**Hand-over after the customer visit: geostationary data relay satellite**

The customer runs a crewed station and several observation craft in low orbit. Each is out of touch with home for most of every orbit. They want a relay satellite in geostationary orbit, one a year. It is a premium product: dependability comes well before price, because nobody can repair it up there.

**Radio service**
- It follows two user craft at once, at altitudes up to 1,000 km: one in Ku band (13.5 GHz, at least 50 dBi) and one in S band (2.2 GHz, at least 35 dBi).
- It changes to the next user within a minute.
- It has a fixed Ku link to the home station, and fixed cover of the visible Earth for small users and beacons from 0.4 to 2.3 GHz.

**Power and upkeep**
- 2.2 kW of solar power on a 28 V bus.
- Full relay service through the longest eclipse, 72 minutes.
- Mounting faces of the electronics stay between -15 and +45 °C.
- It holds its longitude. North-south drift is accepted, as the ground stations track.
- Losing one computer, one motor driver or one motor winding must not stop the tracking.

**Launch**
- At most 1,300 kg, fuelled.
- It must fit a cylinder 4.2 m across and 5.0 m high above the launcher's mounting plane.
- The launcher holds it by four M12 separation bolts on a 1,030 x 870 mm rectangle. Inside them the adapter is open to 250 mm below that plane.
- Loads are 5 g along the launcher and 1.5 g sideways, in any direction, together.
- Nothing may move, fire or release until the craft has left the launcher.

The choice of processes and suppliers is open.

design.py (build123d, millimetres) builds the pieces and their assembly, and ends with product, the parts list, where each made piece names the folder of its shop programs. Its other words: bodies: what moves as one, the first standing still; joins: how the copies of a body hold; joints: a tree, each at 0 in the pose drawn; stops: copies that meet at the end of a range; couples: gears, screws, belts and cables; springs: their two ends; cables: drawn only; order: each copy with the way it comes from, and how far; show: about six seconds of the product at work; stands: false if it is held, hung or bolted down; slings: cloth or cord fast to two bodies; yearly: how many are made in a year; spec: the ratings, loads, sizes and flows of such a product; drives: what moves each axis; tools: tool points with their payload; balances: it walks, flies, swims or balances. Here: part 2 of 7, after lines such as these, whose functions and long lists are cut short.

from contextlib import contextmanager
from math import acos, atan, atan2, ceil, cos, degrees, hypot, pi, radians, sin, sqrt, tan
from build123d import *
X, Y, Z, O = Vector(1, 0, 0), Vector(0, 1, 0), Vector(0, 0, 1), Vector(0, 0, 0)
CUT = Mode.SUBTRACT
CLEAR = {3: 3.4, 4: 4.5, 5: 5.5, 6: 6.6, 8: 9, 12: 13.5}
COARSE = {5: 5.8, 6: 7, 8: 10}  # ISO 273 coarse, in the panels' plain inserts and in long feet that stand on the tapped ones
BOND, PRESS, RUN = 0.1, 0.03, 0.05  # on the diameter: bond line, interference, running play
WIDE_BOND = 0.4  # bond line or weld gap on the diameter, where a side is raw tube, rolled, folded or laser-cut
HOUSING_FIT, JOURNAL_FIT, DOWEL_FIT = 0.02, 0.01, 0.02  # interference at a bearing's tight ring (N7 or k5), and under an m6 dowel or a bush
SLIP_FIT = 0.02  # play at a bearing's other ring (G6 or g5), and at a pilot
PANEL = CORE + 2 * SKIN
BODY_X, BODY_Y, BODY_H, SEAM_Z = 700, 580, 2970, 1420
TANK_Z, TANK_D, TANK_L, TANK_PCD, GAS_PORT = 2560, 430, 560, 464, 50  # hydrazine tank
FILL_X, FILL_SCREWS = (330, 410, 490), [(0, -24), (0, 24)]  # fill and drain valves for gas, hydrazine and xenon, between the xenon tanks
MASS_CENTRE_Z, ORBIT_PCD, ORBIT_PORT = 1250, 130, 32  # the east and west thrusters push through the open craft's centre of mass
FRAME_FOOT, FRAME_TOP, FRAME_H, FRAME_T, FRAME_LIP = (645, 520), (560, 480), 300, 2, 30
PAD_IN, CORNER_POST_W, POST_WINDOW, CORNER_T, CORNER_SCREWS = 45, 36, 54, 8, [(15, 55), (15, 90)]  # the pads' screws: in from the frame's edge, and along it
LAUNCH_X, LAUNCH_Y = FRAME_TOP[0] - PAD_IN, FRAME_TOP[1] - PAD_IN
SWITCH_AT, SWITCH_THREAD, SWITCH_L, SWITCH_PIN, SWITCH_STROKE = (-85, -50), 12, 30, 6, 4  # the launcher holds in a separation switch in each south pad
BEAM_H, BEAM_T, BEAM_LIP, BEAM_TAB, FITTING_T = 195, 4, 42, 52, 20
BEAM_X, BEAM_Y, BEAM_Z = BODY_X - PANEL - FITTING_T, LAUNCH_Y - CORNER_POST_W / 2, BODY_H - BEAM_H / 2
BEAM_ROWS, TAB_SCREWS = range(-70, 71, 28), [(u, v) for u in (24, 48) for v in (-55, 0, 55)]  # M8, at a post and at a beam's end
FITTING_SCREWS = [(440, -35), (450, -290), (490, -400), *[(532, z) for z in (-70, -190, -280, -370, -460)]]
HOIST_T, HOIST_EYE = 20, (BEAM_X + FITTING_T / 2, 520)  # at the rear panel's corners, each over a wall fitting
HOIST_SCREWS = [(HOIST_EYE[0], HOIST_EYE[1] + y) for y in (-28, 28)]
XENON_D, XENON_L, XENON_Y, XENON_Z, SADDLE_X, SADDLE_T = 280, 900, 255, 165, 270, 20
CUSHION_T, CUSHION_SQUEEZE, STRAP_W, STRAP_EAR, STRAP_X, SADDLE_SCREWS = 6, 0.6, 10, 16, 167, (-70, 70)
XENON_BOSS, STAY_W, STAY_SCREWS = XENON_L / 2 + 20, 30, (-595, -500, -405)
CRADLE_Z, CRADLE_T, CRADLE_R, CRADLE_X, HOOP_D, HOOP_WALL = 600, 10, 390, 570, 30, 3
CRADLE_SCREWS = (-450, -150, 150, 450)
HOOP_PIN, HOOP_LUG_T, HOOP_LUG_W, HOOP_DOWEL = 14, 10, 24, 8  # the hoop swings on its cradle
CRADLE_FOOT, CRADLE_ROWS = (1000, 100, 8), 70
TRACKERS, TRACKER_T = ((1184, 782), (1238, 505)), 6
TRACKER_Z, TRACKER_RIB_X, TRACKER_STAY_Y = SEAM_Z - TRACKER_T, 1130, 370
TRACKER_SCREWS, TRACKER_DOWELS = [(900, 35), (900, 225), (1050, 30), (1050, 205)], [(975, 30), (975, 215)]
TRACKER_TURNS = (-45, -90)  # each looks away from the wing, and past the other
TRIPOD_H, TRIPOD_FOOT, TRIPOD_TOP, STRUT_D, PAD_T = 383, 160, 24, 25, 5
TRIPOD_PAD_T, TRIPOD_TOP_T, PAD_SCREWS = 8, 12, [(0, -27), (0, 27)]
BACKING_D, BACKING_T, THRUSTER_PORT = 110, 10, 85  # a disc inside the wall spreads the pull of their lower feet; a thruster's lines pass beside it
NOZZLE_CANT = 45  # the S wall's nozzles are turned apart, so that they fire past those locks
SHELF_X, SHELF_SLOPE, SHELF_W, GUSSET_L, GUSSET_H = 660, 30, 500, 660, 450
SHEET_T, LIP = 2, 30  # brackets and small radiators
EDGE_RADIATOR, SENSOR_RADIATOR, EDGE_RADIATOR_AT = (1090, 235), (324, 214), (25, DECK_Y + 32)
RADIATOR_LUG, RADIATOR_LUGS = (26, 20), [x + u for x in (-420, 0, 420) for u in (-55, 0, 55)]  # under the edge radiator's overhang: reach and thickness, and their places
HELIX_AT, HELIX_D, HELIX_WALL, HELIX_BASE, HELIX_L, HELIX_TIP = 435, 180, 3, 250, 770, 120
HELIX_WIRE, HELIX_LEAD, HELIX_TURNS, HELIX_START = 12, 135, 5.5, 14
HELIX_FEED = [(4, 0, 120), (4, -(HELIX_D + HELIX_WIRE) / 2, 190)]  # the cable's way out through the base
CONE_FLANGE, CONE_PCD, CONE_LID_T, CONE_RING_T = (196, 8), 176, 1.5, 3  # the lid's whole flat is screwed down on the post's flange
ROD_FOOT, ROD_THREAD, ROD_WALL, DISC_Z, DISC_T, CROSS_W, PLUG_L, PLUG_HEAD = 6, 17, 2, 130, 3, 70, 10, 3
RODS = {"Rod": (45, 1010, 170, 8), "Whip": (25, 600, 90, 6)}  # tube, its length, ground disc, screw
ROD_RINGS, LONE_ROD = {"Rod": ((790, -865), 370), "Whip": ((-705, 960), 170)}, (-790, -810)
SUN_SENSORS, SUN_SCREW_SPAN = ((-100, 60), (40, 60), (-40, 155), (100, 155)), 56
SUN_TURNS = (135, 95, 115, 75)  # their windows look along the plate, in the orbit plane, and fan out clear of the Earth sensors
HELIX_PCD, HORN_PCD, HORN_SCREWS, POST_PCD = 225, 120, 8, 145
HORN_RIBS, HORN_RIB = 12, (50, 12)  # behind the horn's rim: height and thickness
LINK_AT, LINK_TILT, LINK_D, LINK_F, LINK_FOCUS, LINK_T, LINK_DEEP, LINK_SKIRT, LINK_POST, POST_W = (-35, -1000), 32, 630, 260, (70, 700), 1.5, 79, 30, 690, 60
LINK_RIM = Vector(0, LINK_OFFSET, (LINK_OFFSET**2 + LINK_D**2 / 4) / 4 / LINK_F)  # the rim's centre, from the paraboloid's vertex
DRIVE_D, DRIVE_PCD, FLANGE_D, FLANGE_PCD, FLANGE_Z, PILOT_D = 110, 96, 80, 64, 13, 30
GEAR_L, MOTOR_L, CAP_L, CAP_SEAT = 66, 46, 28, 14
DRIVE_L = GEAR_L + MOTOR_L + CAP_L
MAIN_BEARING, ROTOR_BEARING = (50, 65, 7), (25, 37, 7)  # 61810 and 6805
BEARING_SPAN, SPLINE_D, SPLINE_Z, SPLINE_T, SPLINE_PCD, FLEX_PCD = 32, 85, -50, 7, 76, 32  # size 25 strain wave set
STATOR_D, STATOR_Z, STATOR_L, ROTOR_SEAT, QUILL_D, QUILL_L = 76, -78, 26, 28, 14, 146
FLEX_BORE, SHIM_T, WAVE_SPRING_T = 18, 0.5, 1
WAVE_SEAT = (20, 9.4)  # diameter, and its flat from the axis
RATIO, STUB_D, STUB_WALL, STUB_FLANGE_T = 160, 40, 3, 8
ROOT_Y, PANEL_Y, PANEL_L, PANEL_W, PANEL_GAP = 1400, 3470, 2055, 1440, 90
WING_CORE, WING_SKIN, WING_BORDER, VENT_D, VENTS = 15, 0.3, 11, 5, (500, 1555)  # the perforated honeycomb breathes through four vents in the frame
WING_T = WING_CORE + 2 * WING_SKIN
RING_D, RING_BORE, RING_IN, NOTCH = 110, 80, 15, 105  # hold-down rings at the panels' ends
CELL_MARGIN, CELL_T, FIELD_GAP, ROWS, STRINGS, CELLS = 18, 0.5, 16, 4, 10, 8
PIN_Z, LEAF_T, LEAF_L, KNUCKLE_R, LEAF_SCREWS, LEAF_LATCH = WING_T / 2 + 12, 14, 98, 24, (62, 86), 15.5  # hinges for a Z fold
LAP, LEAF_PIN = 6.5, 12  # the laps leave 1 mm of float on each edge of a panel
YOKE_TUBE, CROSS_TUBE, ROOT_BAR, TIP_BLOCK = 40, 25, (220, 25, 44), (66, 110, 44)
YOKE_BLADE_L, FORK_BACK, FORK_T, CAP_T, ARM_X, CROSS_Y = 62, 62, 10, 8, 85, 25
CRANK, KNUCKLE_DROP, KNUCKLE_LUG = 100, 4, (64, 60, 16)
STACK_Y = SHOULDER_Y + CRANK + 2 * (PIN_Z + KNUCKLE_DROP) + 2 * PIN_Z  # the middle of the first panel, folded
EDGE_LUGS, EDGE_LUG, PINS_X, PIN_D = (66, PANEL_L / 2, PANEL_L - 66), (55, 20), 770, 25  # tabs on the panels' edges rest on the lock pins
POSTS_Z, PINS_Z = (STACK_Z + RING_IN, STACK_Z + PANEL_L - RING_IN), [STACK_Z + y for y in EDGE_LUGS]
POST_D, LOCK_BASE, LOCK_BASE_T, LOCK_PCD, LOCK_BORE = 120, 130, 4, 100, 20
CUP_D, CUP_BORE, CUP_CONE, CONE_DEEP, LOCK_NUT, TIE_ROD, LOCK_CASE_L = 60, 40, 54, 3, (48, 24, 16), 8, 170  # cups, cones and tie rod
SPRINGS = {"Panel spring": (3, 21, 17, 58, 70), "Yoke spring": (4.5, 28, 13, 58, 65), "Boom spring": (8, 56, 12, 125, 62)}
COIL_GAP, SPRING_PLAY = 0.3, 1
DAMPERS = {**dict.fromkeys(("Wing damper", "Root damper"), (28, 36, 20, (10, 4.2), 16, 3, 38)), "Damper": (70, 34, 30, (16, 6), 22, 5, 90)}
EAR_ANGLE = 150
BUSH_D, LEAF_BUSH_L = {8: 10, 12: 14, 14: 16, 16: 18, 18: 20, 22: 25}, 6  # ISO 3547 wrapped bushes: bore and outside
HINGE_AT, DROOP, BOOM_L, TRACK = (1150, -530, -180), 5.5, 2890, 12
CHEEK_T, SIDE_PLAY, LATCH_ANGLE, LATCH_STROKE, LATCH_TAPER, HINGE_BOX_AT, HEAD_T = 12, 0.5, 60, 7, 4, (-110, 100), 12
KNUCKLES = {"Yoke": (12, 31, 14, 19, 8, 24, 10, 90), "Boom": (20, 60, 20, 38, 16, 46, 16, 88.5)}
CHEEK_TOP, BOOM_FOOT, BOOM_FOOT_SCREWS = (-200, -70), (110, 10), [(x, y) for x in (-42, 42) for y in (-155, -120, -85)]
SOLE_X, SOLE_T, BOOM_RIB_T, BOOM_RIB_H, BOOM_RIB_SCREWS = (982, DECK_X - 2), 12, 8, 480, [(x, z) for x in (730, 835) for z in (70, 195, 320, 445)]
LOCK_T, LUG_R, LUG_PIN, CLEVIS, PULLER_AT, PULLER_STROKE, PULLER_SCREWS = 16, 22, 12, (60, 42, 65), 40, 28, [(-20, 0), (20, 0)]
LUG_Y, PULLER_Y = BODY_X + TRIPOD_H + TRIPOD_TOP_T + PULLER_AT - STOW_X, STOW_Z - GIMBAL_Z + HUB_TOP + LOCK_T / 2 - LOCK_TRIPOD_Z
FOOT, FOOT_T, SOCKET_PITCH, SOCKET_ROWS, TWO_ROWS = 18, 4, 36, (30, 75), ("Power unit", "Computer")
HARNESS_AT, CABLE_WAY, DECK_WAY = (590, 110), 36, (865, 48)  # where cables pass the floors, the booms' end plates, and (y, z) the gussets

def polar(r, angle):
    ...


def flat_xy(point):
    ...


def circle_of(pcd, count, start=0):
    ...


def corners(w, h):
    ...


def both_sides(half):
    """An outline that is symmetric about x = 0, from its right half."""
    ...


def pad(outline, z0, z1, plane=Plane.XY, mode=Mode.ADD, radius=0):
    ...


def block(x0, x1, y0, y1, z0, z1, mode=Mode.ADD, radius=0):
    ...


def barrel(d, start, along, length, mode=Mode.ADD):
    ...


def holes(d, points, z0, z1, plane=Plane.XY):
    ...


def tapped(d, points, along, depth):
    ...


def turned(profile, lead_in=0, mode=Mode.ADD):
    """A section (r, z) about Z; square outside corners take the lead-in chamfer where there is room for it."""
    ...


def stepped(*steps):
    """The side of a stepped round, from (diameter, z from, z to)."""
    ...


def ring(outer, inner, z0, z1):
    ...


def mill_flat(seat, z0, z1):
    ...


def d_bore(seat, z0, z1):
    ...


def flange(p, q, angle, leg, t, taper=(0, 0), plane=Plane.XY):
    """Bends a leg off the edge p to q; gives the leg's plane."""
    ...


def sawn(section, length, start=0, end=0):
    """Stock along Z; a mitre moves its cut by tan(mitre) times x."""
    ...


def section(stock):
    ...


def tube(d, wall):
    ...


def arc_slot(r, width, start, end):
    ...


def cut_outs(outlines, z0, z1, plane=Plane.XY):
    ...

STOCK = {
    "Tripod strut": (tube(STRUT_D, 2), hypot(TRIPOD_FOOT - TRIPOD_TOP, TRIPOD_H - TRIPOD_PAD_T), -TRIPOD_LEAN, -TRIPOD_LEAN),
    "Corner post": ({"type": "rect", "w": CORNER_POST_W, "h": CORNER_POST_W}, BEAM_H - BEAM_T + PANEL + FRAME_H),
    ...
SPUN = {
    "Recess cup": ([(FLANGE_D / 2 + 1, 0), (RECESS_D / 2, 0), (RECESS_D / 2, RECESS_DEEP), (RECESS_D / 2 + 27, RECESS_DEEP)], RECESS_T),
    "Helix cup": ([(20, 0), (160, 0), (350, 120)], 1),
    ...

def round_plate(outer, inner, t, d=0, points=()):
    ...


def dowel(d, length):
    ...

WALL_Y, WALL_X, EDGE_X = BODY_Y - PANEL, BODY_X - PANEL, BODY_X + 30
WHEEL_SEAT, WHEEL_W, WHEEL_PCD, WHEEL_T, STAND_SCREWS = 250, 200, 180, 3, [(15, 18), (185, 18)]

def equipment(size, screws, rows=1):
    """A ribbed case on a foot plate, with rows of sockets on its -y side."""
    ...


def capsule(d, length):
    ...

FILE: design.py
def make_hydrazine_tank():
    with BuildPart() as part:
        capsule(TANK_D, TANK_L)
        barrel(TANK_PCD + 24, O, Z, 6)
        holes(CLEAR[6], circle_of(TANK_PCD, 6), 0, 6)
        for x in (0, GAS_PORT):
            barrel(20, (x, 0, TANK_L / 2 - 20), Z, 40)
    return part.part


def make_reaction_wheel():
    with BuildPart() as part:
        turned([(0, 0), (110, 0), (120, 12), (120, 60), (95, 85), (40, 100), (0, 100)])
        holes(6, circle_of(WHEEL_PCD, 4, 45), 0, 12)
    return part.part


# Rear end
def frame_wall(axis):
    """Lean, slant height, and the half lengths at foot and top, of the wall that faces along this axis."""
    lean = atan((FRAME_FOOT[axis] - FRAME_TOP[axis]) / FRAME_H)
    return degrees(lean), (FRAME_H - FRAME_T * (4 - 3 * sin(lean))) / cos(lean), FRAME_FOOT[1 - axis] - 3, FRAME_TOP[1 - axis] - 3


FRAME_SCREWS = range(-420, 421, 140)


def frame_seat(axis):
    """Where that wall stands on the rear panel, turned to face +x."""
    return Pos(FRAME_FOOT[axis] + FRAME_T, 0, 2 * FRAME_T) * Rot(0, -frame_wall(axis)[0], 0) * Pos(-FRAME_T, 0, 0) * Location(Plane(O, -Y, -X))


def lip_screws(axis):
    return [(FRAME_TOP[axis] - u, side * (FRAME_TOP[1 - axis] - v)) for u, v in CORNER_SCREWS for side in (1, -1)]


def rear_frame(axis):
    lean, slant, foot, top = frame_wall(axis)
    with BuildPart() as part:
        pad(both_sides([(foot, 0), (top, slant)]), 0, FRAME_T)
        sole = flange((45 - foot, 0), (foot - 45, 0), lean - 90, FRAME_LIP, FRAME_T)
        flange((top - 36, slant), (36 - top, slant), 90 - lean, FRAME_LIP - 8, FRAME_T)
        holes(COARSE[6], [(foot - 45 + x, FRAME_LIP - 10) for x in FRAME_SCREWS], 0, FRAME_T, sole)
        holes(CLEAR[5], lip_screws(axis), FRAME_H - FRAME_T - 1, FRAME_H + 1, Plane(frame_seat(axis).inverse()))
    return part.part


def make_corner_pad():
    with BuildPart() as part:
        pad([(0, 0), (-105, 0), (-105, -60), (-60, -105), (0, -105)], 0, CORNER_T, radius=6)
        holes(CLEAR[12], [(-PAD_IN, -PAD_IN)], 0, CORNER_T)  # for the launcher's M12 separation bolt
        holes(5, [p for u, v in CORNER_SCREWS for p in ((-u, -v), (-v, -u))], 0, CORNER_T)
        holes(SWITCH_THREAD, [SWITCH_AT], 0, CORNER_T)
    return part.part


def make_separation_switch():
    with BuildPart() as part:
        barrel(SWITCH_THREAD, O, -Z, CORNER_T - 1)
        pad(circle_of((SWITCH_THREAD + 5) / cos(radians(30)), 6), 0, SWITCH_L)
        holes(SWITCH_PIN + 2 * RUN, [(0, 0)], -CORNER_T, SWITCH_L - CORNER_T + 1)
    return part.part


def make_separation_plunger():
    return dowel(SWITCH_PIN, SWITCH_L)


def make_corner_post():
    stock, length = STOCK["Corner post"]
    with BuildPart() as part:
        sawn(section(stock), length)
        tapped(12, [Z * length], -Z, 24)
        tapped(8, [(0, -CORNER_POST_W / 2, BEAM_H / 2 - BEAM_T + v) for v in BEAM_ROWS], Y, 20)
    return part.part


BEAM_SCREWS = [(side * LAUNCH_X, v) for side in (1, -1) for v in BEAM_ROWS]


def make_thrust_beam():
    """A channel with a tab at each end. A wing lock's unit passes through its web."""
    t, relief = BEAM_T, 6
    x, y = BEAM_X - 2 * t, BEAM_H / 2 - 2 * t
    with BuildPart() as part:
        block(-x, x, -y, y, 0, t)
        for s in (1, -1):
            flange((s * (relief - x), -s * y), (s * (x - relief), -s * y), 90, BEAM_LIP, t)
            tab = flange((s * x, s * (relief - y)), (s * x, s * (y - relief)), 90, BEAM_TAB, t)
            holes(CLEAR[8], [(y - relief + v, u - 2 * t) for u, v in TAB_SCREWS], 0, t, tab)
        holes(CLEAR[8], BEAM_SCREWS, 0, t)
        holes(76, [(0, POSTS_Z[1] - BEAM_Z)], 0, t)
    return part.part


def make_wall_fitting():
    """Spreads the load of a beam's end, or of a hoist pad, into the wall's skins."""
    with BuildPart() as part:
        pad([(350, 0), (350, -BEAM_H), (480, -500), (WALL_Y - 2, -500), (WALL_Y - 2, 0)], 0, FITTING_T, radius=2)
        pad([(425, -75), (425, -190), (505, -310), (505, -75)], 0, FITTING_T, mode=CUT, radius=12)
        holes(CLEAR[6], FITTING_SCREWS, 0, FITTING_T)
        holes(8, [(BEAM_Y - u, v - BEAM_H / 2) for u, v in TAB_SCREWS], 0, FITTING_T)
        tapped(8, [(y, 0, FITTING_T / 2) for _, y in HOIST_SCREWS], -Y, 23)
    return part.part


def make_hoist_pad():
    with BuildPart() as part:
        block(652, EDGE_X - 5, 478, BODY_Y - 1, 0, HOIST_T, radius=8)
        holes(CLEAR[8], HOIST_SCREWS, 0, HOIST_T)
        holes(12, [HOIST_EYE], 0, HOIST_T)  # for a DIN 580 M12 eye bolt, midway between the screws
    return part.part


def make_xenon_tank():
    with BuildPart() as part:
        capsule(XENON_D, XENON_L)
        barrel(24, Z * -XENON_BOSS, Z, 2 * XENON_BOSS)
        holes(8, [(0, 0)], -XENON_BOSS, 20 - XENON_BOSS)
        block(-25, 25, XENON_D / 2 - 5, XENON_D / 2 + 15, -30, 30)  # thermometer
    return part.part


def half_clamp(side):
    """The upper (1) or lower (-1) half of a ring round the cushion, with its ears."""
    bore = XENON_D + 2 * (CUSHION_T - CUSHION_SQUEEZE)
    barrel(bore + 2 * STRAP_W, O, Z, SADDLE_T)
    block(-STRAP_X - 10, STRAP_X + 10, -1.5 * STRAP_EAR, STRAP_EAR, 0, SADDLE_T)
    if side < 0:
        pad(both_sides([(90, -XENON_Z), (90, -100)]), 0, SADDLE_T)
    holes(bore, [(0, 0)], 0, SADDLE_T)
    split(bisect_by=Plane(O, z_dir=Y * side))


def make_tank_saddle():
    with BuildPart() as part:
        half_clamp(-1)
        tapped(6, [(x, -XENON_Z, SADDLE_T / 2) for x in SADDLE_SCREWS], Y, 16)
        tapped(6, [(x, 0, SADDLE_T / 2) for x in (-STRAP_X, STRAP_X)], -Y, 16)
    return part.part


def make_tank_strap():
    with BuildPart() as part:
        half_clamp(1)
        holes(CLEAR[6], [(x, SADDLE_T / 2) for x in (-STRAP_X, STRAP_X)], -STRAP_EAR, 0, Plane.XZ)
    return part.part


def make_tank_cushion():
    return round_plate(XENON_D + 2 * CUSHION_T, XENON_D, SADDLE_T)


def make_tank_stay():
    face, back, first, last = -XENON_BOSS, -XENON_BOSS - STAY_W, STAY_SCREWS[0] - 15, STAY_SCREWS[-1] + 15
    with BuildPart() as part:
        pad([(first, 0), (last, 0), (last, 25), (face, 70), (face, XENON_Z + 15), (back, XENON_Z + 15), (back, XENON_Z - 25), (first, 25)], 0, SADDLE_T)
        barrel(CLEAR[8], (back, XENON_Z, SADDLE_T / 2), X, STAY_W, CUT)
        tapped(6, [(x, 0, SADDLE_T / 2) for x in STAY_SCREWS], Y, 16)
    return part.part


MAST_SCREWS = circle_of(68, 3)


def omni(height):
    with BuildPart() as part:
        turned([(0, 0), *stepped((90, 0, 12), (36, 12, height - 150)), (80, height - 100), (80, height - 55), (40, height - 30), (30, height), (0, height)])
        holes(5, MAST_SCREWS, 0, 12)
    return part.part


def make_rear_mast():
    with BuildPart() as part:
        turned([(0, 0), *stepped((90, 0, 12), (30, 12, 340), (56, 340, 435), (70, 435, 450), (30, 450, 440)), (0, 440)])
        holes(5, MAST_SCREWS, 0, 12)
    return part.part


def make_plasma_thruster():
    with BuildPart() as part:
        barrel(240, O, Z, 200)
        barrel(100, (85, 0, 110), X, 40, CUT)  # the discharge channel looks outward; far from the centre of mass, it unloads the wheels in pitch
        barrel(70, (85, 0, 110), X, 28)
        holes(6, circle_of(140, 3), 0, 12)
    return part.part


def make_orbit_thruster():
    with BuildPart() as part:
        turned([(0, 0), *stepped((ORBIT_PCD + 20, 0, FOOT_T), (110, FOOT_T, 75), (100, 75, 45), (70, 45, 75)), (0, 75)])
        holes(CLEAR[5], circle_of(ORBIT_PCD, 4, 45), 0, FOOT_T)
    return part.part


def make_fill_valve():
    with BuildPart() as part:
        pad(corners(32, 64), 0, FOOT_T, radius=8)
        pad(circle_of(26, 6), FOOT_T, 30)
        barrel(16, Z * 30, Z, 30)
        holes(CLEAR[5], FILL_SCREWS, 0, FOOT_T)
    return part.part


def make_rear_sensor():
    with BuildPart() as part:
        block(-60, 60, -65, 65, 0, FOOT_T)
        pad([(-55, FOOT_T), (55, FOOT_T), (150, 10), (190, 70), (140, 110)], -42, 42, Plane.XZ)
        holes(CLEAR[5], corners(80, 108), 0, FOOT_T)
    return part.part


def make_rear_camera():
    with BuildPart() as part:
        barrel(110, O, Z, 12)
        barrel(40, O, Z, 330)
        barrel(110, (0, -90, 370), (0, 1, -0.35), 130)
        barrel(60, (0, -190, 405), (0, 1, -0.35), 320)
        barrel(36, (0, -170, 398), -X, 55)  # a mirror in this hood looks north, at the pole
        barrel(28, (-55, -170, 398), X, 20, CUT)
        holes(5, MAST_SCREWS, 0, 12)
    return part.part


# Side walls
def make_tripod_pad():
    with BuildPart() as part:
        block(-22, 22, -38, 38, 0, TRIPOD_PAD_T, radius=12)
        holes(CLEAR[6], PAD_SCREWS, 0, TRIPOD_PAD_T)
        holes(8, [(0, 0)], 0, TRIPOD_PAD_T)  # vents the strut
    return part.part


def make_tripod_backing():
    return round_plate(BACKING_D, 0, BACKING_T, 6, PAD_SCREWS)


def make_tripod_top():
    return round_plate(90, CLEAR[6], TRIPOD_TOP_T)


def make_lock_top():
    with BuildPart() as part:
        add(make_tripod_top())
        block(-35, 35, PULLER_Y - CLEVIS[1] / 2, -10, 0, TRIPOD_TOP_T)
        holes(CLEAR[6], [(x, PULLER_Y + y) for x, y in PULLER_SCREWS], 0, TRIPOD_TOP_T)
    return part.part


def make_puller_case():
    w, h, reach = CLEVIS
    with BuildPart() as part:
        block(-w / 2, w / 2, -h / 2, h / 2, 0, reach)
        barrel(44, (0, -h / 2, PULLER_AT), -Y, 70)
        gap, mouth = LOCK_T / 2 + SIDE_PLAY, reach - 5
        pad(both_sides([(gap, PULLER_AT - LUG_R - 3), (gap, mouth), (gap + 3, reach)]), -w, w, Plane.YZ, CUT)
        barrel(LUG_PIN, (0, h / 2, PULLER_AT), -Y, h + 45, CUT)
        holes(6, PULLER_SCREWS, 0, 12)
    return part.part


def make_puller_pin():
    return dowel(LUG_PIN - 2 * RUN, 50)


def thruster(cant=0):
    with BuildPart() as part:
        block(-40, 40, -42, 42, 0, 75, radius=8)
        for d, y, length in ((52, 42, 60), (18, 102, 140), (46, 242, 10)):
            barrel(d, (0, y, 40), Y, length)
        for side in (1, -1):  # a nozzle to each side, for yaw
            add(Solid.make_cone(4, 9, 14, Plane((side * 40, 15, 40), z_dir=X * side)))
        if cant:
            mouth = Plane((0, 245, 40), z_dir=Y.rotate(Axis.Z, cant))
            add(Solid.make_cone(4, 12, 34, mouth))
            add(Solid.make_cone(5, 11, 20, mouth.offset(14)), mode=CUT)
        holes(6, [(0, 0)], 0, 13)
    return part.part


def make_thruster():
    return thruster()


def make_north_thruster():
    return thruster(NOZZLE_CANT)


def make_south_thruster():
    return thruster(-NOZZLE_CANT)


CRADLE_BOLTS = [(x, side * CRADLE_ROWS / 2) for x in CRADLE_SCREWS for side in (1, -1)]


def make_cradle_foot():
    with BuildPart() as part:
        pad(corners(*CRADLE_FOOT[:2]), 0, CRADLE_FOOT[2], radius=10)
        holes(COARSE[6], CRADLE_BOLTS, 0, CRADLE_FOOT[2])
    return part.part


def make_tracker_plate():
    stay, y = BODY_X + TRIPOD_PAD_T, TRACKER_STAY_Y
    with BuildPart() as part:
        pad([(880, 545), (1190, 450), (1290, 450), (1290, 560), (1235, 835), (1120, 835), (1060, 600), (880, 595)], 0, TRACKER_T, radius=10)
        pad([(stay, y - 14), (1140, 480), (1100, 500), (stay, y + 14)], 0, TRACKER_T)
        pad([(1155, 590), (1250, 590), (1225, 715), (1155, 715)], 0, TRACKER_T, mode=CUT, radius=8)
        holes(CLEAR[5], [(x + u, y + v) for (x, y), turn in zip(TRACKERS, TRACKER_TURNS) for u, v in circle_of(48, 2, turn)], 0, TRACKER_T)
    return part.part


def make_tracker_web():
    with BuildPart() as part:
        pad([(885, 0), (1280, 0), (1280, 25), (1140, 195), (1065, 225), (885, 245)], 0, TRACKER_T)
        for window in ([(1160, 25), (1250, 25), (1160, 135)], [(925, 60), (1025, 60), (1025, 180), (925, 190)]):
            pad(window, 0, TRACKER_T, mode=CUT, radius=8)
        holes(CLEAR[6], TRACKER_SCREWS, 0, TRACKER_T)
        holes(6 - DOWEL_FIT, TRACKER_DOWELS, 0, TRACKER_T)
    return part.part


def make_tracker_rib():
    with BuildPart() as part:
        pad([(0, 0), (260, 0), (260, 20), (0, 190)], 0, TRACKER_T)
        pad([(25, 25), (200, 25), (25, 140)], 0, TRACKER_T, mode=CUT, radius=8)
    return part.part


def make_star_tracker():
    with BuildPart() as part:
        barrel(76, O, Z, 60)
        block(-65, 65, -70, 70, 60, 190, radius=6)
        barrel(100, (0, -70, 125), Y, 40, CUT)
        holes(5, [(-24, 0), (24, 0)], 0, 12)
    return part.part


# Wing locks: a tie rod draws the three panels' cups onto the post's cone; a motor unscrews it and draws it back into the post
LOCK_SCREWS, POST_H = circle_of(LOCK_PCD, 4, 45), STACK_Y - PIN_Z - BODY_Y - LOCK_BASE_T
TIE_L = round(POST_H + CONE_DEEP + LOCK_BASE_T + PANEL + LOCK_CASE_L - 10)


def seat_cone(z):
    return [(CUP_D / 2, z), (CUP_CONE / 2 - RUN, z), (CUP_CONE / 2 - RUN - CONE_DEEP, z + CONE_DEEP)]


def make_lock_base():
    with BuildPart() as part:
        pad(corners(LOCK_BASE, LOCK_BASE), 0, LOCK_BASE_T, radius=6)
        holes(CLEAR[6], LOCK_SCREWS, 0, LOCK_BASE_T)
        holes(LOCK_BORE, [(0, 0)], 0, LOCK_BASE_T)
    return part.part


def make_lock_post():
    with BuildPart() as part:
        turned([*stepped((POST_D, 0, 8)), (40, 8), (CUP_D / 2, POST_H - 50), *seat_cone(POST_H), *stepped((LOCK_BORE, POST_H + CONE_DEEP, 0))], 0.5)
        holes(CLEAR[6], LOCK_SCREWS, 0, 8)
    return part.part


def make_lock_cup():
    end, half = PIN_Z - RUN / 2, WING_CORE / 2
    hollow = [*stepped((CUP_BORE, end + CONE_DEEP, CONE_DEEP + 0.5 - end)), (CUP_CONE / 2 - CONE_DEEP - 0.5, CONE_DEEP + 0.5 - end), (CUP_CONE / 2, -end)]
    with BuildPart() as part:
        turned([*stepped((CUP_D, -end, -half), (RING_BORE - WIDE_BOND, -half, half)), (CUP_D / 2, half), *seat_cone(end), *hollow], 0.5)
    return part.part


def make_lock_nut():
    with BuildPart() as part:
        pad(corners(*LOCK_NUT[:2]), 0, LOCK_NUT[2], radius=8)
        holes(TIE_ROD, [(0, 0)], 0, LOCK_NUT[2])
    return part.part

def make_lock_case():
    with BuildPart() as part:
        turned([(0, LOCK_CASE_L), *stepped((60, LOCK_CASE_L, 14), (POST_D, 14, 0), (TIE_ROD + 0.1, 0, LOCK_CASE_L - 5)), (0, LOCK_CASE_L - 5)])
        holes(6, LOCK_SCREWS, 0, 14)
    return part.part


def make_lock_rod():
    return dowel(TIE_ROD, TIE_L)


def make_lock_pin():
    with BuildPart() as part:
        sawn(section(STOCK["Lock pin"][0]), STOCK["Lock pin"][1])
        tapped(6, [O], Z, 16)
    return part.part


# On the deck
GUSSET_Y, GUSSET_SCREWS, GUSSET_END = BODY_Y + 5, (90, 520), GUSSET_H - GUSSET_L * tan(radians(SHELF_SLOPE))


def make_gusset():
    with BuildPart() as part:
        pad([(0, 0), (GUSSET_L, 0), (GUSSET_L, GUSSET_END), (0, GUSSET_H)], 0, SHEET_T)
        sole = flange((0, 0), (GUSSET_L, 0), 90, LIP, SHEET_T)
        holes(CLEAR[5], [(GUSSET_L - x, LIP - 12) for x in GUSSET_SCREWS], 0, SHEET_T, sole)
        holes(20, [(DECK_WAY[0] - GUSSET_Y, DECK_WAY[1] - PANEL - 2 * SHEET_T)], 0, SHEET_T)  # for cables
    return part.part


def make_shelf():
    x, y = SHELF_X - 2 * SHEET_T, SHELF_W + 10
    with BuildPart() as part:
        block(-x, x, 0, y, 0, SHEET_T)
        flange((x, 0), (x, y), -90, LIP, SHEET_T)
        flange((-x, y), (-x, 0), -90, LIP, SHEET_T)
    return part.part


def standing_plate(size, rim, hole=CLEAR[5]):
    """A plate that stands on a screwed foot."""
    w, h = size
    with BuildPart() as part:
        block(-w / 2, w / 2, 0, h, 0, SHEET_T)
        sole = flange((4 - w / 2, 0), (w / 2 - 4, 0), 90, 66, SHEET_T)
        holes(hole, [(w / 2 - 4 + x, 52) for x in (-0.35 * w, 0.35 * w)], 0, SHEET_T, sole)
        for p, q in (((w / 2, 4), (w / 2, h - 4)), ((-w / 2, h - 4), (-w / 2, 4))) if rim else ():
            flange(p, q, 90, rim, SHEET_T)
    return part.part


def make_edge_radiator():
    return standing_plate(EDGE_RADIATOR, 0, COARSE[5])


def make_radiator_lug():
    reach, t = RADIATOR_LUG
    with BuildPart() as part:
        pad([(0, 0), (0, -PANEL), (reach / 2, -PANEL), (reach, -PANEL / 2), (reach, 0)], 0, t)
    return part.part


def make_sensor_radiator():
    return standing_plate(SENSOR_RADIATOR, 66)


def make_sun_plate():
    with BuildPart() as part:
        add(standing_plate(SENSOR_RADIATOR, 66))
        holes(CLEAR[4], [(-x - u, y + v) for (x, y), turn in zip(SUN_SENSORS, SUN_TURNS) for u, v in circle_of(SUN_SCREW_SPAN, 2, turn)], 0, SHEET_T)
        holes(12, [(-x, y) for x, y in SUN_SENSORS], 0, SHEET_T)
    return part.part


def make_sensor_mirror():
    with BuildPart() as part:
        pad(corners(SENSOR_RADIATOR[0] - 40, SENSOR_RADIATOR[1] - 40), 0, 1, radius=30)
    return part.part


EARTH_SENSOR = (250, 230, 330)
EARTH_SCREWS = corners(EARTH_SENSOR[0] + FOOT, EARTH_SENSOR[1] - 30)


def make_earth_sensor():
    with BuildPart() as part:
        equipment(EARTH_SENSOR, EARTH_SCREWS)
        barrel(170, (0, EARTH_SENSOR[1] / 2, 215), Y, 60)
        holes(100, [(0, 0)], EARTH_SENSOR[2] - 8, EARTH_SENSOR[2])  # the infrared window, toward the Earth
    return part.part


def make_sensor_head():
    with BuildPart() as part:
        turned([(0, 0), (85, 0), (118, 40), (118, 95), (108, 95), (100, 80), (0, 92)])
        cut_outs([[polar(r, a + v) for r, v in ((110, -12), (130, -12), (130, 12), (110, 12))] for a in range(0, 360, 45)], 55, 78)
    return part.part


def make_sun_sensor():
    with BuildPart() as part:
        block(-42, 42, -30, 30, 0, 70, radius=4)
        barrel(30, (42, 0, 50), -X, 4, CUT)
        holes(4, circle_of(SUN_SCREW_SPAN, 2), 0, 8)
    return part.part


# Deck antennas
FORMER_BORE = HELIX_D - 2 * HELIX_WALL - 0.4
FOOT_BOLTS, CONE_BOLTS = circle_of(POST_PCD, 8, 22.5), circle_of(CONE_PCD, 8)


def make_helix_base():
    with BuildPart() as part:
        turned(stepped((HELIX_PCD + 35, 0, 8), (HELIX_D, 8, HELIX_BASE), (FORMER_BORE, HELIX_BASE, HELIX_BASE + 25), (FORMER_BORE - 6, HELIX_BASE + 25, 0)))
        holes(CLEAR[5], circle_of(HELIX_PCD, 4, 45), 0, 8)
        barrel(14, HELIX_FEED[0], Vector(HELIX_FEED[1]) - Vector(HELIX_FEED[0]), HELIX_D, CUT)
    return part.part


def make_helix_tip():
    with BuildPart() as part:
        turned([*stepped((FORMER_BORE, -25, 0)), (HELIX_D / 2, 0), (60, HELIX_TIP), (4, HELIX_TIP), (4, HELIX_TIP - 3), (57, HELIX_TIP - 3), *stepped((FORMER_BORE - 6, 0, -25))])
    return part.part


def coil(stock, radius, lead, turns):
    """Wound about Z from -y, setting out along +x."""
    path = Edge.make_helix(lead, lead * turns, radius).rotate(Axis.Z, -90)
    sweep(Plane((0, -radius, 0), Y, X) * stock, path, is_frenet=True)


def make_helix_winding():
    with BuildPart() as part:
        coil(section(tube(HELIX_WIRE, 1)), (HELIX_D + HELIX_WIRE) / 2, HELIX_LEAD, HELIX_TURNS)
    return part.part


def make_post_flange():
    return round_plate(POST_PCD + 25, 30, PAD_T, CLEAR[5], FOOT_BOLTS)


def make_cone_flange():
    d, t = CONE_FLANGE
    with BuildPart() as part:
        ring(d, 90, 0, t)
        holes(5, CONE_BOLTS, 0, t)
        holes(12, FOOT_BOLTS, 0, t)  # the driver passes here, to the foot's screws
    return part.part


def make_cone_ring():
    return round_plate(CONE_PCD + 18, CONE_PCD - 18, CONE_RING_T, CLEAR[5], CONE_BOLTS)


def make_cone_tip():
    with BuildPart() as part:
        turned([(0, -12), *stepped((30 - WIDE_BOND, -12, 0), (70, 0, 35)), (25, 50), (0, 50)], 0.5)
    return part.part


def rod_foot(name):
    d, _, _, size = RODS[name]
    with BuildPart() as part:
        turned([(0, 0), *stepped((d + 25, 0, ROD_FOOT), (d - 2 * ROD_WALL - WIDE_BOND, ROD_FOOT, ROD_FOOT + 30)), (0, ROD_FOOT + 30)], 0.5)
        tapped(size, [O], Z, ROD_THREAD)
    return part.part


def tube_cap(d, wall):
    with BuildPart() as part:
        turned([(0, -PLUG_L), *stepped((d - 2 * wall - WIDE_BOND, -PLUG_L, 0), (d, 0, PLUG_HEAD)), (0, PLUG_HEAD)], 0.5)
    return part.part


def rod_disc(name):
    return round_plate(RODS[name][2], RODS[name][0] + WIDE_BOND, DISC_T)


def make_rod_cross():
    ends = circle_of(ROD_RINGS["Rod"][1], 4)
    with BuildPart() as part:
        with BuildSketch():
            for turn in (0, 90):
                SlotCenterToCenter(ROD_RINGS["Rod"][1], CROSS_W, rotation=turn)
            Circle(CROSS_W)
        extrude(amount=DISC_T)
        holes(RODS["Rod"][0] + 1, ends, 0, DISC_T)
    return part.part


def make_link_feed():
    """The horn's mouth lies at the dish's focus, and looks at its middle."""
    focus, aim = Vector(0, LINK_FOCUS[0], LINK_FOCUS[1] - LINK_POST), Z.rotate(Axis.X, 2 * LINK_TILT - 180)
    with BuildPart() as part:
        pad(corners(POST_W - 4 - WIDE_BOND, POST_W - 4 - WIDE_BOND), -30, 0, radius=2)
        pad(corners(POST_W + 10, POST_W + 10), 0, 130)
        add(Solid.make_cone(15, 30, 75, Plane(focus - aim * 75, z_dir=aim)))
        add(Solid.make_cone(20, 28, 40, Plane(focus - aim * 40, z_dir=aim)), mode=CUT)
    return part.part


def link_bowl(off):
    """What the link dish and its skirt hold, with the wall moved out by off. The arm is bonded to its small flat."""
    slopes = [atan(r / 2 / LINK_F) for r in range(0, 800, 50)]
    wall = [(2 * LINK_F * tan(a) + off * sin(a), LINK_F * tan(a) ** 2 - off * cos(a)) for a in slopes]
    with BuildPart(mode=Mode.PRIVATE) as bowl:
        with BuildSketch(Plane.XZ):
            with BuildLine():
                Spline(wall, tangents=[(cos(a), sin(a)) for a in (0, slopes[-1])])
                Polyline(wall[-1], (0, wall[-1][1]), wall[0])
            make_face()
        revolve(axis=Axis.Z, revolution_arc=180)
    with BuildPart(mode=Mode.PRIVATE) as part:
        add(Rot(-LINK_TILT, 0, 0) * Pos(-LINK_RIM) * bowl.part)
        block(-LINK_D, LINK_D, -LINK_D, LINK_D, 0, LINK_SKIRT)
        with BuildSketch(Plane.XY.offset(LINK_SKIRT)):
            Ellipse(LINK_D / 2 - 5 + off, LINK_D / 2 / cos(radians(LINK_TILT)) - 6 + off)
        extrude(amount=-LINK_SKIRT - LINK_DEEP - off, mode=Mode.INTERSECT)
        fillet(part.edges().filter_by(lambda e: e.length > LINK_D).sort_by(Axis.Z)[0], 6 + off)
    return part.part


def make_link_dish():
    with BuildPart() as part:
        add(link_bowl(LINK_T))
        add(link_bowl(0), mode=CUT)
    return part.part


def make_horn_feed():
    with BuildPart() as part:
        turned([(0, -1.5), *stepped((30 - WIDE_BOND, -1.5, 0), (64, 0, 90), (19, 90, 30)), (0, 30)])
    return part.part


def make_horn_rib():
    """Lies on the outside of the horn's cone, and under its rim."""
    (_, throat, mouth, rim), t = SPUN["Horn"]
    (h, thick), way = HORN_RIB, (Vector(mouth) - Vector(throat)).normalized()
    side = lambda z: Vector(mouth[0] + t / way.Y + (z - mouth[1]) * way.X / way.Y, z)
    top = mouth[1] - t
    with BuildPart() as part:
        pad([side(top - h), (rim[0] - 6, top - h), (rim[0], top - h + 6), (rim[0], top), side(top) + X * 4, side(top - 4)], 0, thick)
    return part.part


# Drive inside. Titanium housings and 420 shafts expand as the 440C bearings do, and each bearing has one tight ring
MOTOR_Z, CAP_Z = -GEAR_L, -GEAR_L - MOTOR_L
FRONT_SEAT, REAR_SEAT = MOTOR_Z - 6, CAP_Z  # the faces of the rotor's bearings that bear on its shoulders
CASE_BOLTS, MOUNT_BOLTS = circle_of(DRIVE_PCD, 4, 45), circle_of(DRIVE_PCD, 4)
FLANGE_BOLTS, SPLINE_BOLTS, FLEX_BOLTS = circle_of(FLANGE_PCD, 4, 45), circle_of(SPLINE_PCD, 12), circle_of(FLEX_PCD, 9)
FLEX_Z, ENCODER_Z, LEAD_ANGLES = -BEARING_SPAN - 3, CAP_Z - 10, (22.5, -22.5)


def make_gear_housing():
    seat, w = MAIN_BEARING[1] - HOUSING_FIT, MAIN_BEARING[2]
    with BuildPart() as part:
        turned(stepped((DRIVE_D, -GEAR_L, 0), (seat, 0, -w), (round(seat) - 4, -w, w - BEARING_SPAN), (seat, w - BEARING_SPAN, -BEARING_SPAN),
                       (round(seat) + 3, -BEARING_SPAN, SPLINE_Z), (SPLINE_D, SPLINE_Z, -GEAR_L)), 0.5)
        tapped(5, MOUNT_BOLTS, -Z, 11)
        tapped(5, [(*p, -GEAR_L) for p in CASE_BOLTS], Z, 12)
        tapped(3, [(*p, SPLINE_Z) for p in SPLINE_BOLTS], Z, 10)
    return part.part


def make_motor_housing():
    seat, w = ROTOR_BEARING[1] + SLIP_FIT, ROTOR_BEARING[2]
    with BuildPart() as part:
        turned(stepped((DRIVE_D, CAP_Z, MOTOR_Z), (SPLINE_D - RUN, MOTOR_Z, MOTOR_Z + 4), (round(seat) - 4, MOTOR_Z + 4, FRONT_SEAT + w), (seat, FRONT_SEAT + w, FRONT_SEAT),
                       (STATOR_D - 6, FRONT_SEAT, STATOR_Z), (STATOR_D, STATOR_Z, CAP_Z)), 0.5)
        holes(CLEAR[5], CASE_BOLTS, CAP_Z, MOTOR_Z)
    return part.part


def make_end_cap():
    seat, w = ROTOR_BEARING[1] + SLIP_FIT, ROTOR_BEARING[2] + WAVE_SPRING_T
    with BuildPart() as part:
        turned(stepped((DRIVE_D, -DRIVE_L, CAP_Z), (STATOR_D - RUN, CAP_Z, CAP_Z + 4), (seat, CAP_Z + 4, REAR_SEAT - w), (round(seat) - 4, REAR_SEAT - w, ENCODER_Z),
                       (44, ENCODER_Z, ENCODER_Z - 6), (72, ENCODER_Z - 6, -DRIVE_L)), 0.5)
        holes(CLEAR[5], CASE_BOLTS, -DRIVE_L, CAP_Z)
        holes(10, CASE_BOLTS, -DRIVE_L, CAP_SEAT - DRIVE_L)
        tapped(5, [(*p, -DRIVE_L) for p in MOUNT_BOLTS], Z, 11)
        for angle in LEAD_ANGLES:  # the working and the spare leads
            holes(7, [polar(30, angle)], ENCODER_Z - 6, CAP_Z + 4)
            barrel(8, (*polar(30, angle), 6 - DRIVE_L), (*polar(1, angle), 0), 30, CUT)
    return part.part


def make_output_shaft():
    journal, end = MAIN_BEARING[0] - SLIP_FIT, SHIM_T - BEARING_SPAN
    with BuildPart() as part:
        turned(stepped((FLEX_BORE - SLIP_FIT, FLEX_Z - 3, end), (journal, end, 0), (round(journal) + 4, 0, 1), (FLANGE_D, 1, FLANGE_Z), (PILOT_D, FLANGE_Z, FLANGE_Z - 3),
                       (QUILL_D + BOND, FLANGE_Z - 3, FLEX_Z - 3)), 0.5)
        holes(6, FLANGE_BOLTS, 1, FLANGE_Z)
        tapped(4, [(*p, end) for p in FLEX_BOLTS], Z, 12)
    return part.part


def make_preload_shim():  # lapped on assembly, until the clamp ring preloads the bearing pair by 0.01
    return round_plate(MAIN_BEARING[0] - 2, FLEX_BORE + 1, SHIM_T, CLEAR[4], FLEX_BOLTS)


def make_wave_spring():
    return round_plate(ROTOR_BEARING[1] - 0.4, ROTOR_BEARING[0] + 6, WAVE_SPRING_T)


def make_drive_heater():
    return round_plate(DRIVE_D + 1, DRIVE_D + BOND, MOTOR_L - 10)


def make_clamp_ring():
    return round_plate(MAIN_BEARING[0] + 4, FLEX_BORE + 1, 3, CLEAR[4], FLEX_BOLTS)


def make_rotor_shaft():
    journal, w = ROTOR_BEARING[0] + JOURNAL_FIT, ROTOR_BEARING[2]
    with BuildPart() as part:
        turned(stepped((journal, REAR_SEAT - w, REAR_SEAT), (ROTOR_SEAT, REAR_SEAT, FRONT_SEAT), (journal, FRONT_SEAT, SPLINE_Z - SPLINE_T),
                       (WAVE_SEAT[0] - RUN, SPLINE_Z - SPLINE_T, SPLINE_Z), (QUILL_D + 2, SPLINE_Z, REAR_SEAT - w)), 0.3)
        mill_flat(WAVE_SEAT, SPLINE_Z - SPLINE_T, SPLINE_Z)
    return part.part


def bearing_ring(size, outer):
    bore, outside, w = size
    with BuildPart() as part:
        large, small = (outside, bore + 4.2) if outer else (bore + 3.8, bore)
        turned(stepped((large, 0, w), (small, w, 0)), 0.3)
    return part.part


def make_stator():
    return round_plate(STATOR_D - BOND, 50, STATOR_L)


def make_rotor():
    return round_plate(49.4, ROTOR_SEAT + BOND, STATOR_L)


def make_circular_spline():
    return round_plate(SPLINE_D, 63.6, SPLINE_T, CLEAR[3], SPLINE_BOLTS)


def make_flexspline():
    with BuildPart() as part:
        turned(stepped((63, SPLINE_Z - SPLINE_T, FLEX_Z), (FLEX_BORE, FLEX_Z, FLEX_Z - 3), (61, FLEX_Z - 3, SPLINE_Z - SPLINE_T)))
        holes(CLEAR[4], FLEX_BOLTS, FLEX_Z - 3, FLEX_Z)
    return part.part


def make_wave_generator():
    with BuildPart() as part:
        barrel(60.6, O, Z, SPLINE_T)
        d_bore(WAVE_SEAT, 0, SPLINE_T)
    return part.part


def make_encoder_stator():
    return round_plate(44 - BOND, 20, 6)


def make_encoder_rotor():
    return round_plate(40, QUILL_D + BOND, 4)


SLIP_L = 64


def make_slip_ring_case():
    with BuildPart() as part:
        turned(stepped((DRIVE_D, 0, FOOT_T), (72, FOOT_T, SLIP_L), (30.4, SLIP_L, 0)))
        holes(CLEAR[5], MOUNT_BOLTS, 0, FOOT_T)
    return part.part


def make_slip_ring_rotor():
    return round_plate(30, QUILL_D + BOND, SLIP_L)


def make_stub_flange():
    with BuildPart() as part:
        turned(stepped((PILOT_D - RUN, -2.5, 0), (FLANGE_D, 0, STUB_FLANGE_T), (STUB_D - 2 * STUB_WALL - WIDE_BOND, STUB_FLANGE_T, STUB_FLANGE_T + 25), (20, STUB_FLANGE_T + 25, -2.5)), 0.5)
        holes(CLEAR[6], FLANGE_BOLTS, 0, STUB_FLANGE_T)
    return part.part


# Hinges in detail
def torsion_spring(name):
    wire, d, turns, leg, _ = SPRINGS[name]
    with BuildPart() as part:
        coil(Face(Wire.make_circle(wire / 2)), d / 2, wire + COIL_GAP, turns)
        barrel(wire, (0, -d / 2, 0), -X, leg)
        barrel(wire, (0, -d / 2, coil_length(name)), X, leg)
    return part.part


def coil_length(name):
    return (SPRINGS[name][0] + COIL_GAP) * SPRINGS[name][2]


def arbor_length(name):
    return coil_length(name) + SPRINGS[name][0] + 2 * SPRING_PLAY


def root_journals(name):
    blade, _, pin = KNUCKLES[name][:3]
    return [(pin + 2 - RUN, CHEEK_T + SIDE_PLAY), (pin + PRESS, blade), (pin - 2 - RUN, CHEEK_T + SIDE_PLAY)]


# Hinge pins: spring, journals (diameter, length), damper. The tight journal is knurled, and carries the damper's torque
LEAF_JOURNALS = [(LEAF_PIN + PRESS, LAP), (LEAF_PIN - RUN, LEAF_T - LAP)]
PINS = {"Panel pin": ("Panel spring", LEAF_JOURNALS, None), "Damped pin": ("Panel spring", LEAF_JOURNALS, "Wing damper"),
        "Yoke pin": ("Yoke spring", root_journals("Yoke"), "Root damper"), "Boom pin": ("Boom spring", root_journals("Boom"), "Damper"),
        "Hoop pin": ("Panel spring", [(HOOP_PIN - RUN, CRADLE_T + SIDE_PLAY), (LEAF_PIN + PRESS, HOOP_LUG_T)], None)}


def pin_steps(name):
    """A head and an arbor for the spring below z = 0; the journals and the damper's seat above it."""
    spring, journals, damper = PINS[name]
    wire, d = SPRINGS[spring][:2]
    steps = [(d + wire, -arbor_length(spring) - 3, -arbor_length(spring)), (round(0.88 * (d - wire)), -arbor_length(spring), 0)]
    for size, length in journals + ([(DAMPERS[damper][3][0] - RUN, DAMPERS[damper][4])] if damper else []):
        steps.append((size, steps[-1][2], steps[-1][2] + length))
    return steps


def knurl_of(name):
    return next(step for step in pin_steps(name)[2:] if round(step[0] % 1, 2) == PRESS)


def flat_of(name):
    return (DAMPERS[PINS[name][2]][3], *pin_steps(name)[-1][1:])


def hinge_pin(name):
    steps = pin_steps(name)
    with BuildPart() as part:
        turned([(0, steps[0][1]), *stepped(*steps), (0, steps[-1][2])], 0.4)
        if PINS[name][2]:
            mill_flat(*flat_of(name))
    return part.part


def ears(damper):
    return circle_of(DAMPERS[damper][6], 2, EAR_ANGLE)


def leaf(hand, latch, outer=False):
    """Half-lapped: the heels at x = 0 meet when open, the shoulders at y = 0 when folded. An outer leaf takes a bush, and one without a latch a damper."""
    outline = [(0, 0), (42, 0), (54, 8 - PIN_Z), (LEAF_L, 8 - PIN_Z), (LEAF_L, -8 - PIN_Z), (54, -8 - PIN_Z), (44, -34), (0, -34)]
    with BuildPart() as part:
        with BuildSketch() as sketch:
            Polygon(*[(hand * x, y) for x, y in outline], align=None)
            Circle(KNUCKLE_R)
            fillet([v for v in sketch.vertices() if abs(hypot(v.X, v.Y) - KNUCKLE_R) < 0.01 and hand * v.X > -0.01 and v.Y < 0.01], 2.2)
        extrude(amount=LEAF_T)
        holes(2 * KNUCKLE_R + 6, [(0, 0)], LAP, LEAF_T)
        holes(BUSH_D[LEAF_PIN] - DOWEL_FIT if outer else LEAF_PIN, [(0, 0)], 0, LEAF_T)
        holes(CLEAR[4], [(hand * x, -PIN_Z) for x in LEAF_SCREWS], 0, LEAF_T)
        if latch:
            holes(latch, [(0, LEAF_LATCH)], 0, LEAF_T)
        elif outer:
            holes(DAMPERS["Wing damper"][5], [(x, -y) for x, y in ears("Wing damper")], 0, LEAF_T)
    return part.part


# Index plungers: thread, its length, pin
PLUNGERS = {"Panel latch": (6, LAP, 3), "Root latch": (12, CHEEK_T, 6)}


def plunger_case(name):
    d, grip, pin = PLUNGERS[name]
    with BuildPart() as part:
        barrel(d, O, -Z, grip)
        pad(circle_of((d + 2) / cos(radians(30)), 6), 0, 18)
        holes(pin + 0.1, [(0, 0)], -grip, 18)
    return part.part


def plunger_pin(name):
    """Its taper finds a hole that lies a tenth of the pin's diameter aside."""
    d, grip, pin = PLUNGERS[name]
    tip = 1.5 - grip - LATCH_STROKE
    with BuildPart() as part:
        turned([(0, tip), (0.4 * pin, tip), *stepped((pin - RUN, tip + LATCH_TAPER, 18), (d + 4, 18, 26)), (0, 26)], 0.5)
    return part.part


def knuckle_points(name):
    """Stop pin, latch, and the dowels that the spring's fixed and moving legs bear on."""
    _, _, _, stop_r, _, latch_r, anchor, fold = KNUCKLES[name]
    wire, d, _, leg, _ = SPRINGS[name + " spring"]
    drop = -(d + wire + anchor) / 2
    return polar(stop_r, 180 + fold / 2), polar(latch_r, LATCH_ANGLE), (10 - leg, drop), (leg - 10, drop)


def blade(name, length, crank=0):
    t, r, pin, stop_r, stop_d, _, anchor, fold = KNUCKLES[name]
    _, latch, _, moving = knuckle_points(name)
    play = degrees(SIDE_PLAY / stop_r)
    with BuildPart() as part:
        barrel(2 * r, O, Z, t)
        block(0, length, -r, r, 0, t)
        if crank:
            pad([(0, -r), (length - 30, -crank - 25), (length, -crank - 25), (length, -r)], 0, t)
        extrude(arc_slot(stop_r, stop_d + 2 * SIDE_PLAY, 180 - fold / 2 + play, 180 + fold / 2 - play), amount=t, dir=Z, mode=CUT)
        holes(pin, [(0, 0)], 0, t)
        holes(PLUNGERS["Root latch"][2], [latch], 0, t)
        holes(anchor - DOWEL_FIT, [moving], 0, t)
    return part.part


def cheek_holes(name, latch_side, turn=0):
    _, _, pin, _, stop_d, _, anchor, _ = KNUCKLES[name]
    stop, latch, fixed, _ = (flat_xy(Vector(p).rotate(Axis.Z, turn)) for p in knuckle_points(name))
    holes(BUSH_D[pin - 2 if latch_side else pin + 2] - DOWEL_FIT, [(0, 0)], 0, CHEEK_T)
    holes(stop_d - DOWEL_FIT, [stop], 0, CHEEK_T)
    holes(*((PLUNGERS["Root latch"][0], [latch]) if latch_side else (anchor - DOWEL_FIT, [fixed])), 0, CHEEK_T)
    if latch_side:
        damper = PINS[name + " pin"][2]
        holes(DAMPERS[damper][5], ears(damper), 0, CHEEK_T)


def yoke_cheek(latch_side):
    r = KNUCKLES["Yoke"][1]
    with BuildPart() as part:
        barrel(2 * r, O, Z, CHEEK_T)
        block(-FORK_BACK, 0, -r, r, 0, CHEEK_T)
        if latch_side:
            barrel(2 * PLUNGERS["Root latch"][0], knuckle_points("Yoke")[1], Z, CHEEK_T)
        cheek_holes("Yoke", latch_side)
    return part.part


def boom_cheek(latch_side):
    r, top = KNUCKLES["Boom"][1], -HINGE_AT[2] - BOOM_FOOT[1]
    with BuildPart() as part:
        barrel(2 * r, O, Z, CHEEK_T)
        pad([(0, -r), (-135, -r), (CHEEK_TOP[0], 120), (CHEEK_TOP[0], top), (CHEEK_TOP[1], top), polar(r, 35)], 0, CHEEK_T)
        cheek_holes("Boom", latch_side, -DROOP)
        if latch_side:
            holes(5, [(HINGE_BOX_AT[0] + x, HINGE_BOX_AT[1] + y) for x, y in ears("Damper")], 0, CHEEK_T)
    return part.part


def make_boom_foot():
    w, t = BOOM_FOOT
    with BuildPart() as part:
        block(-w / 2, w / 2, *CHEEK_TOP, 0, t, radius=6)
        holes(CLEAR[6], BOOM_FOOT_SCREWS, 0, t)
    return part.part


def make_boom_sole():
    with BuildPart() as part:
        block(-BOOM_FOOT[0] / 2, BOOM_FOOT[0] / 2, *(x - HINGE_AT[0] for x in SOLE_X), 0, SOLE_T)
        holes(6, BOOM_FOOT_SCREWS, 0, SOLE_T)
    return part.part


def make_boom_rib():
    wall, foot = BODY_X + 5, PANEL + SOLE_T
    with BuildPart() as part:
        pad([(wall, foot), (SOLE_X[1], foot), (SOLE_X[1], foot + 35), (855, BOOM_RIB_H), (wall, BOOM_RIB_H)], 0, BOOM_RIB_T)
        pad([(875, 100), (985, 100), (875, 300)], 0, BOOM_RIB_T, mode=CUT, radius=15)
        holes(CLEAR[6], BOOM_RIB_SCREWS, 0, BOOM_RIB_T)
    return part.part


def make_fork_plate():
    with BuildPart() as part:
        with BuildSketch():
            SlotCenterPoint((CRANK / 2, 0), (CRANK, 0), FLANGE_D)
        extrude(amount=FORK_T)
        barrel(PILOT_D - RUN, Z * FORK_T, Z, 2.5)
        holes(CLEAR[6], FLANGE_BOLTS, 0, FORK_T)
        holes(16, [(0, 0)], 0, FORK_T + 2.5)
    return part.part


def eared_can(damper, length):
    d, _, _, _, _, size, pcd = DAMPERS[damper]
    with BuildPart() as part:
        with BuildSketch():
            SlotCenterToCenter(pcd, 3 * size, rotation=EAR_ANGLE)
        extrude(amount=FOOT_T)
        barrel(d, O, Z, length)
        holes(CLEAR[size], ears(damper), 0, FOOT_T)
    return part.part


def damper_case(damper):
    _, length, rotor, *_ = DAMPERS[damper]
    with BuildPart() as part:
        add(eared_can(damper, length))
        holes(rotor + 0.2, [(0, 0)], 0, length - 5)
    return part.part


def damper_rotor(damper):
    _, length, rotor, seat, *_ = DAMPERS[damper]
    with BuildPart() as part:
        barrel(rotor, O, Z, length - 5.4)
        d_bore(seat, 0, length)
    return part.part


# Solar wings
def panel_outline():
    return both_sides([(0, NOTCH), (NOTCH, 0), (PANEL_W / 2, 0), (PANEL_W / 2, PANEL_L), (NOTCH, PANEL_L), (0, PANEL_L - NOTCH)][1:-1])


PANEL_EDGE = [(0, NOTCH), *panel_outline()[:4], (0, PANEL_L - NOTCH), *panel_outline()[4:]]
LEAF_HOLES = [y - PANEL_GAP / 2 for y in LEAF_SCREWS]
ROW_PITCH = (PANEL_L - 2 * CELL_MARGIN + FIELD_GAP) / ROWS


def panel_window(inset=0):
    """Inside the frame's border, and its corner blocks, which take the leaves' screws and the springs' legs."""
    with BuildSketch(mode=Mode.PRIVATE) as window:
        Polygon(*PANEL_EDGE, align=None)
        offset(amount=-WING_BORDER - inset, kind=Kind.INTERSECTION)
        with Locations((0, PANEL_L / 2)), GridLocations(PANEL_W, PANEL_L, 2, 2):
            Rectangle(2 * (TIP_BLOCK[0] + inset), 2 * (LEAF_HOLES[1] + 10 + inset), mode=CUT)
    return window.sketch


def make_panel_frame():
    x, (reach, w) = PANEL_W / 2, EDGE_LUG
    with BuildPart() as part:
        pad(PANEL_EDGE, 0, WING_CORE)
        for y in EDGE_LUGS:
            block(x, x + reach, y - w / 2, y + w / 2, 0, WING_CORE)
            block(-x - reach, -x, y - w / 2, y + w / 2, 0, WING_CORE)
        for y, way in ((RING_IN, 1), (PANEL_L - RING_IN, -1)):
            barrel(RING_D, (0, y, 0), Z, WING_CORE)
            block(-20, 20, *sorted((y, y + way * (NOTCH - RING_IN))), 0, WING_CORE)
            holes(RING_BORE, [(0, y)], 0, WING_CORE)
        extrude(panel_window(), amount=WING_CORE, dir=Z, mode=CUT)
        for side in (1, -1):
            tapped(4, [(side * x, v, WING_CORE / 2) for y in LEAF_HOLES for v in (y, PANEL_L - y)], X * -side, 14)
            for y in VENTS:
                barrel(VENT_D, (side * x, y, WING_CORE / 2), X * -side, WING_BORDER, CUT)
    return part.part


def make_panel_core():
    with BuildPart() as part:
        extrude(panel_window(WIDE_BOND), amount=WING_CORE, dir=Z)
    return part.part


def make_knuckle_lug():
    """Its +y face lies level with a panel's, for the spring's leg."""
    w, length, h = KNUCKLE_LUG
    with BuildPart() as part:
        sawn(section(STOCK["Knuckle lug"][0]), length)
        for side in (1, -1):
            tapped(4, [(side * w / 2, (h - WING_T) / 2, z) for z in LEAF_HOLES], X * -side, 14)
    return part.part
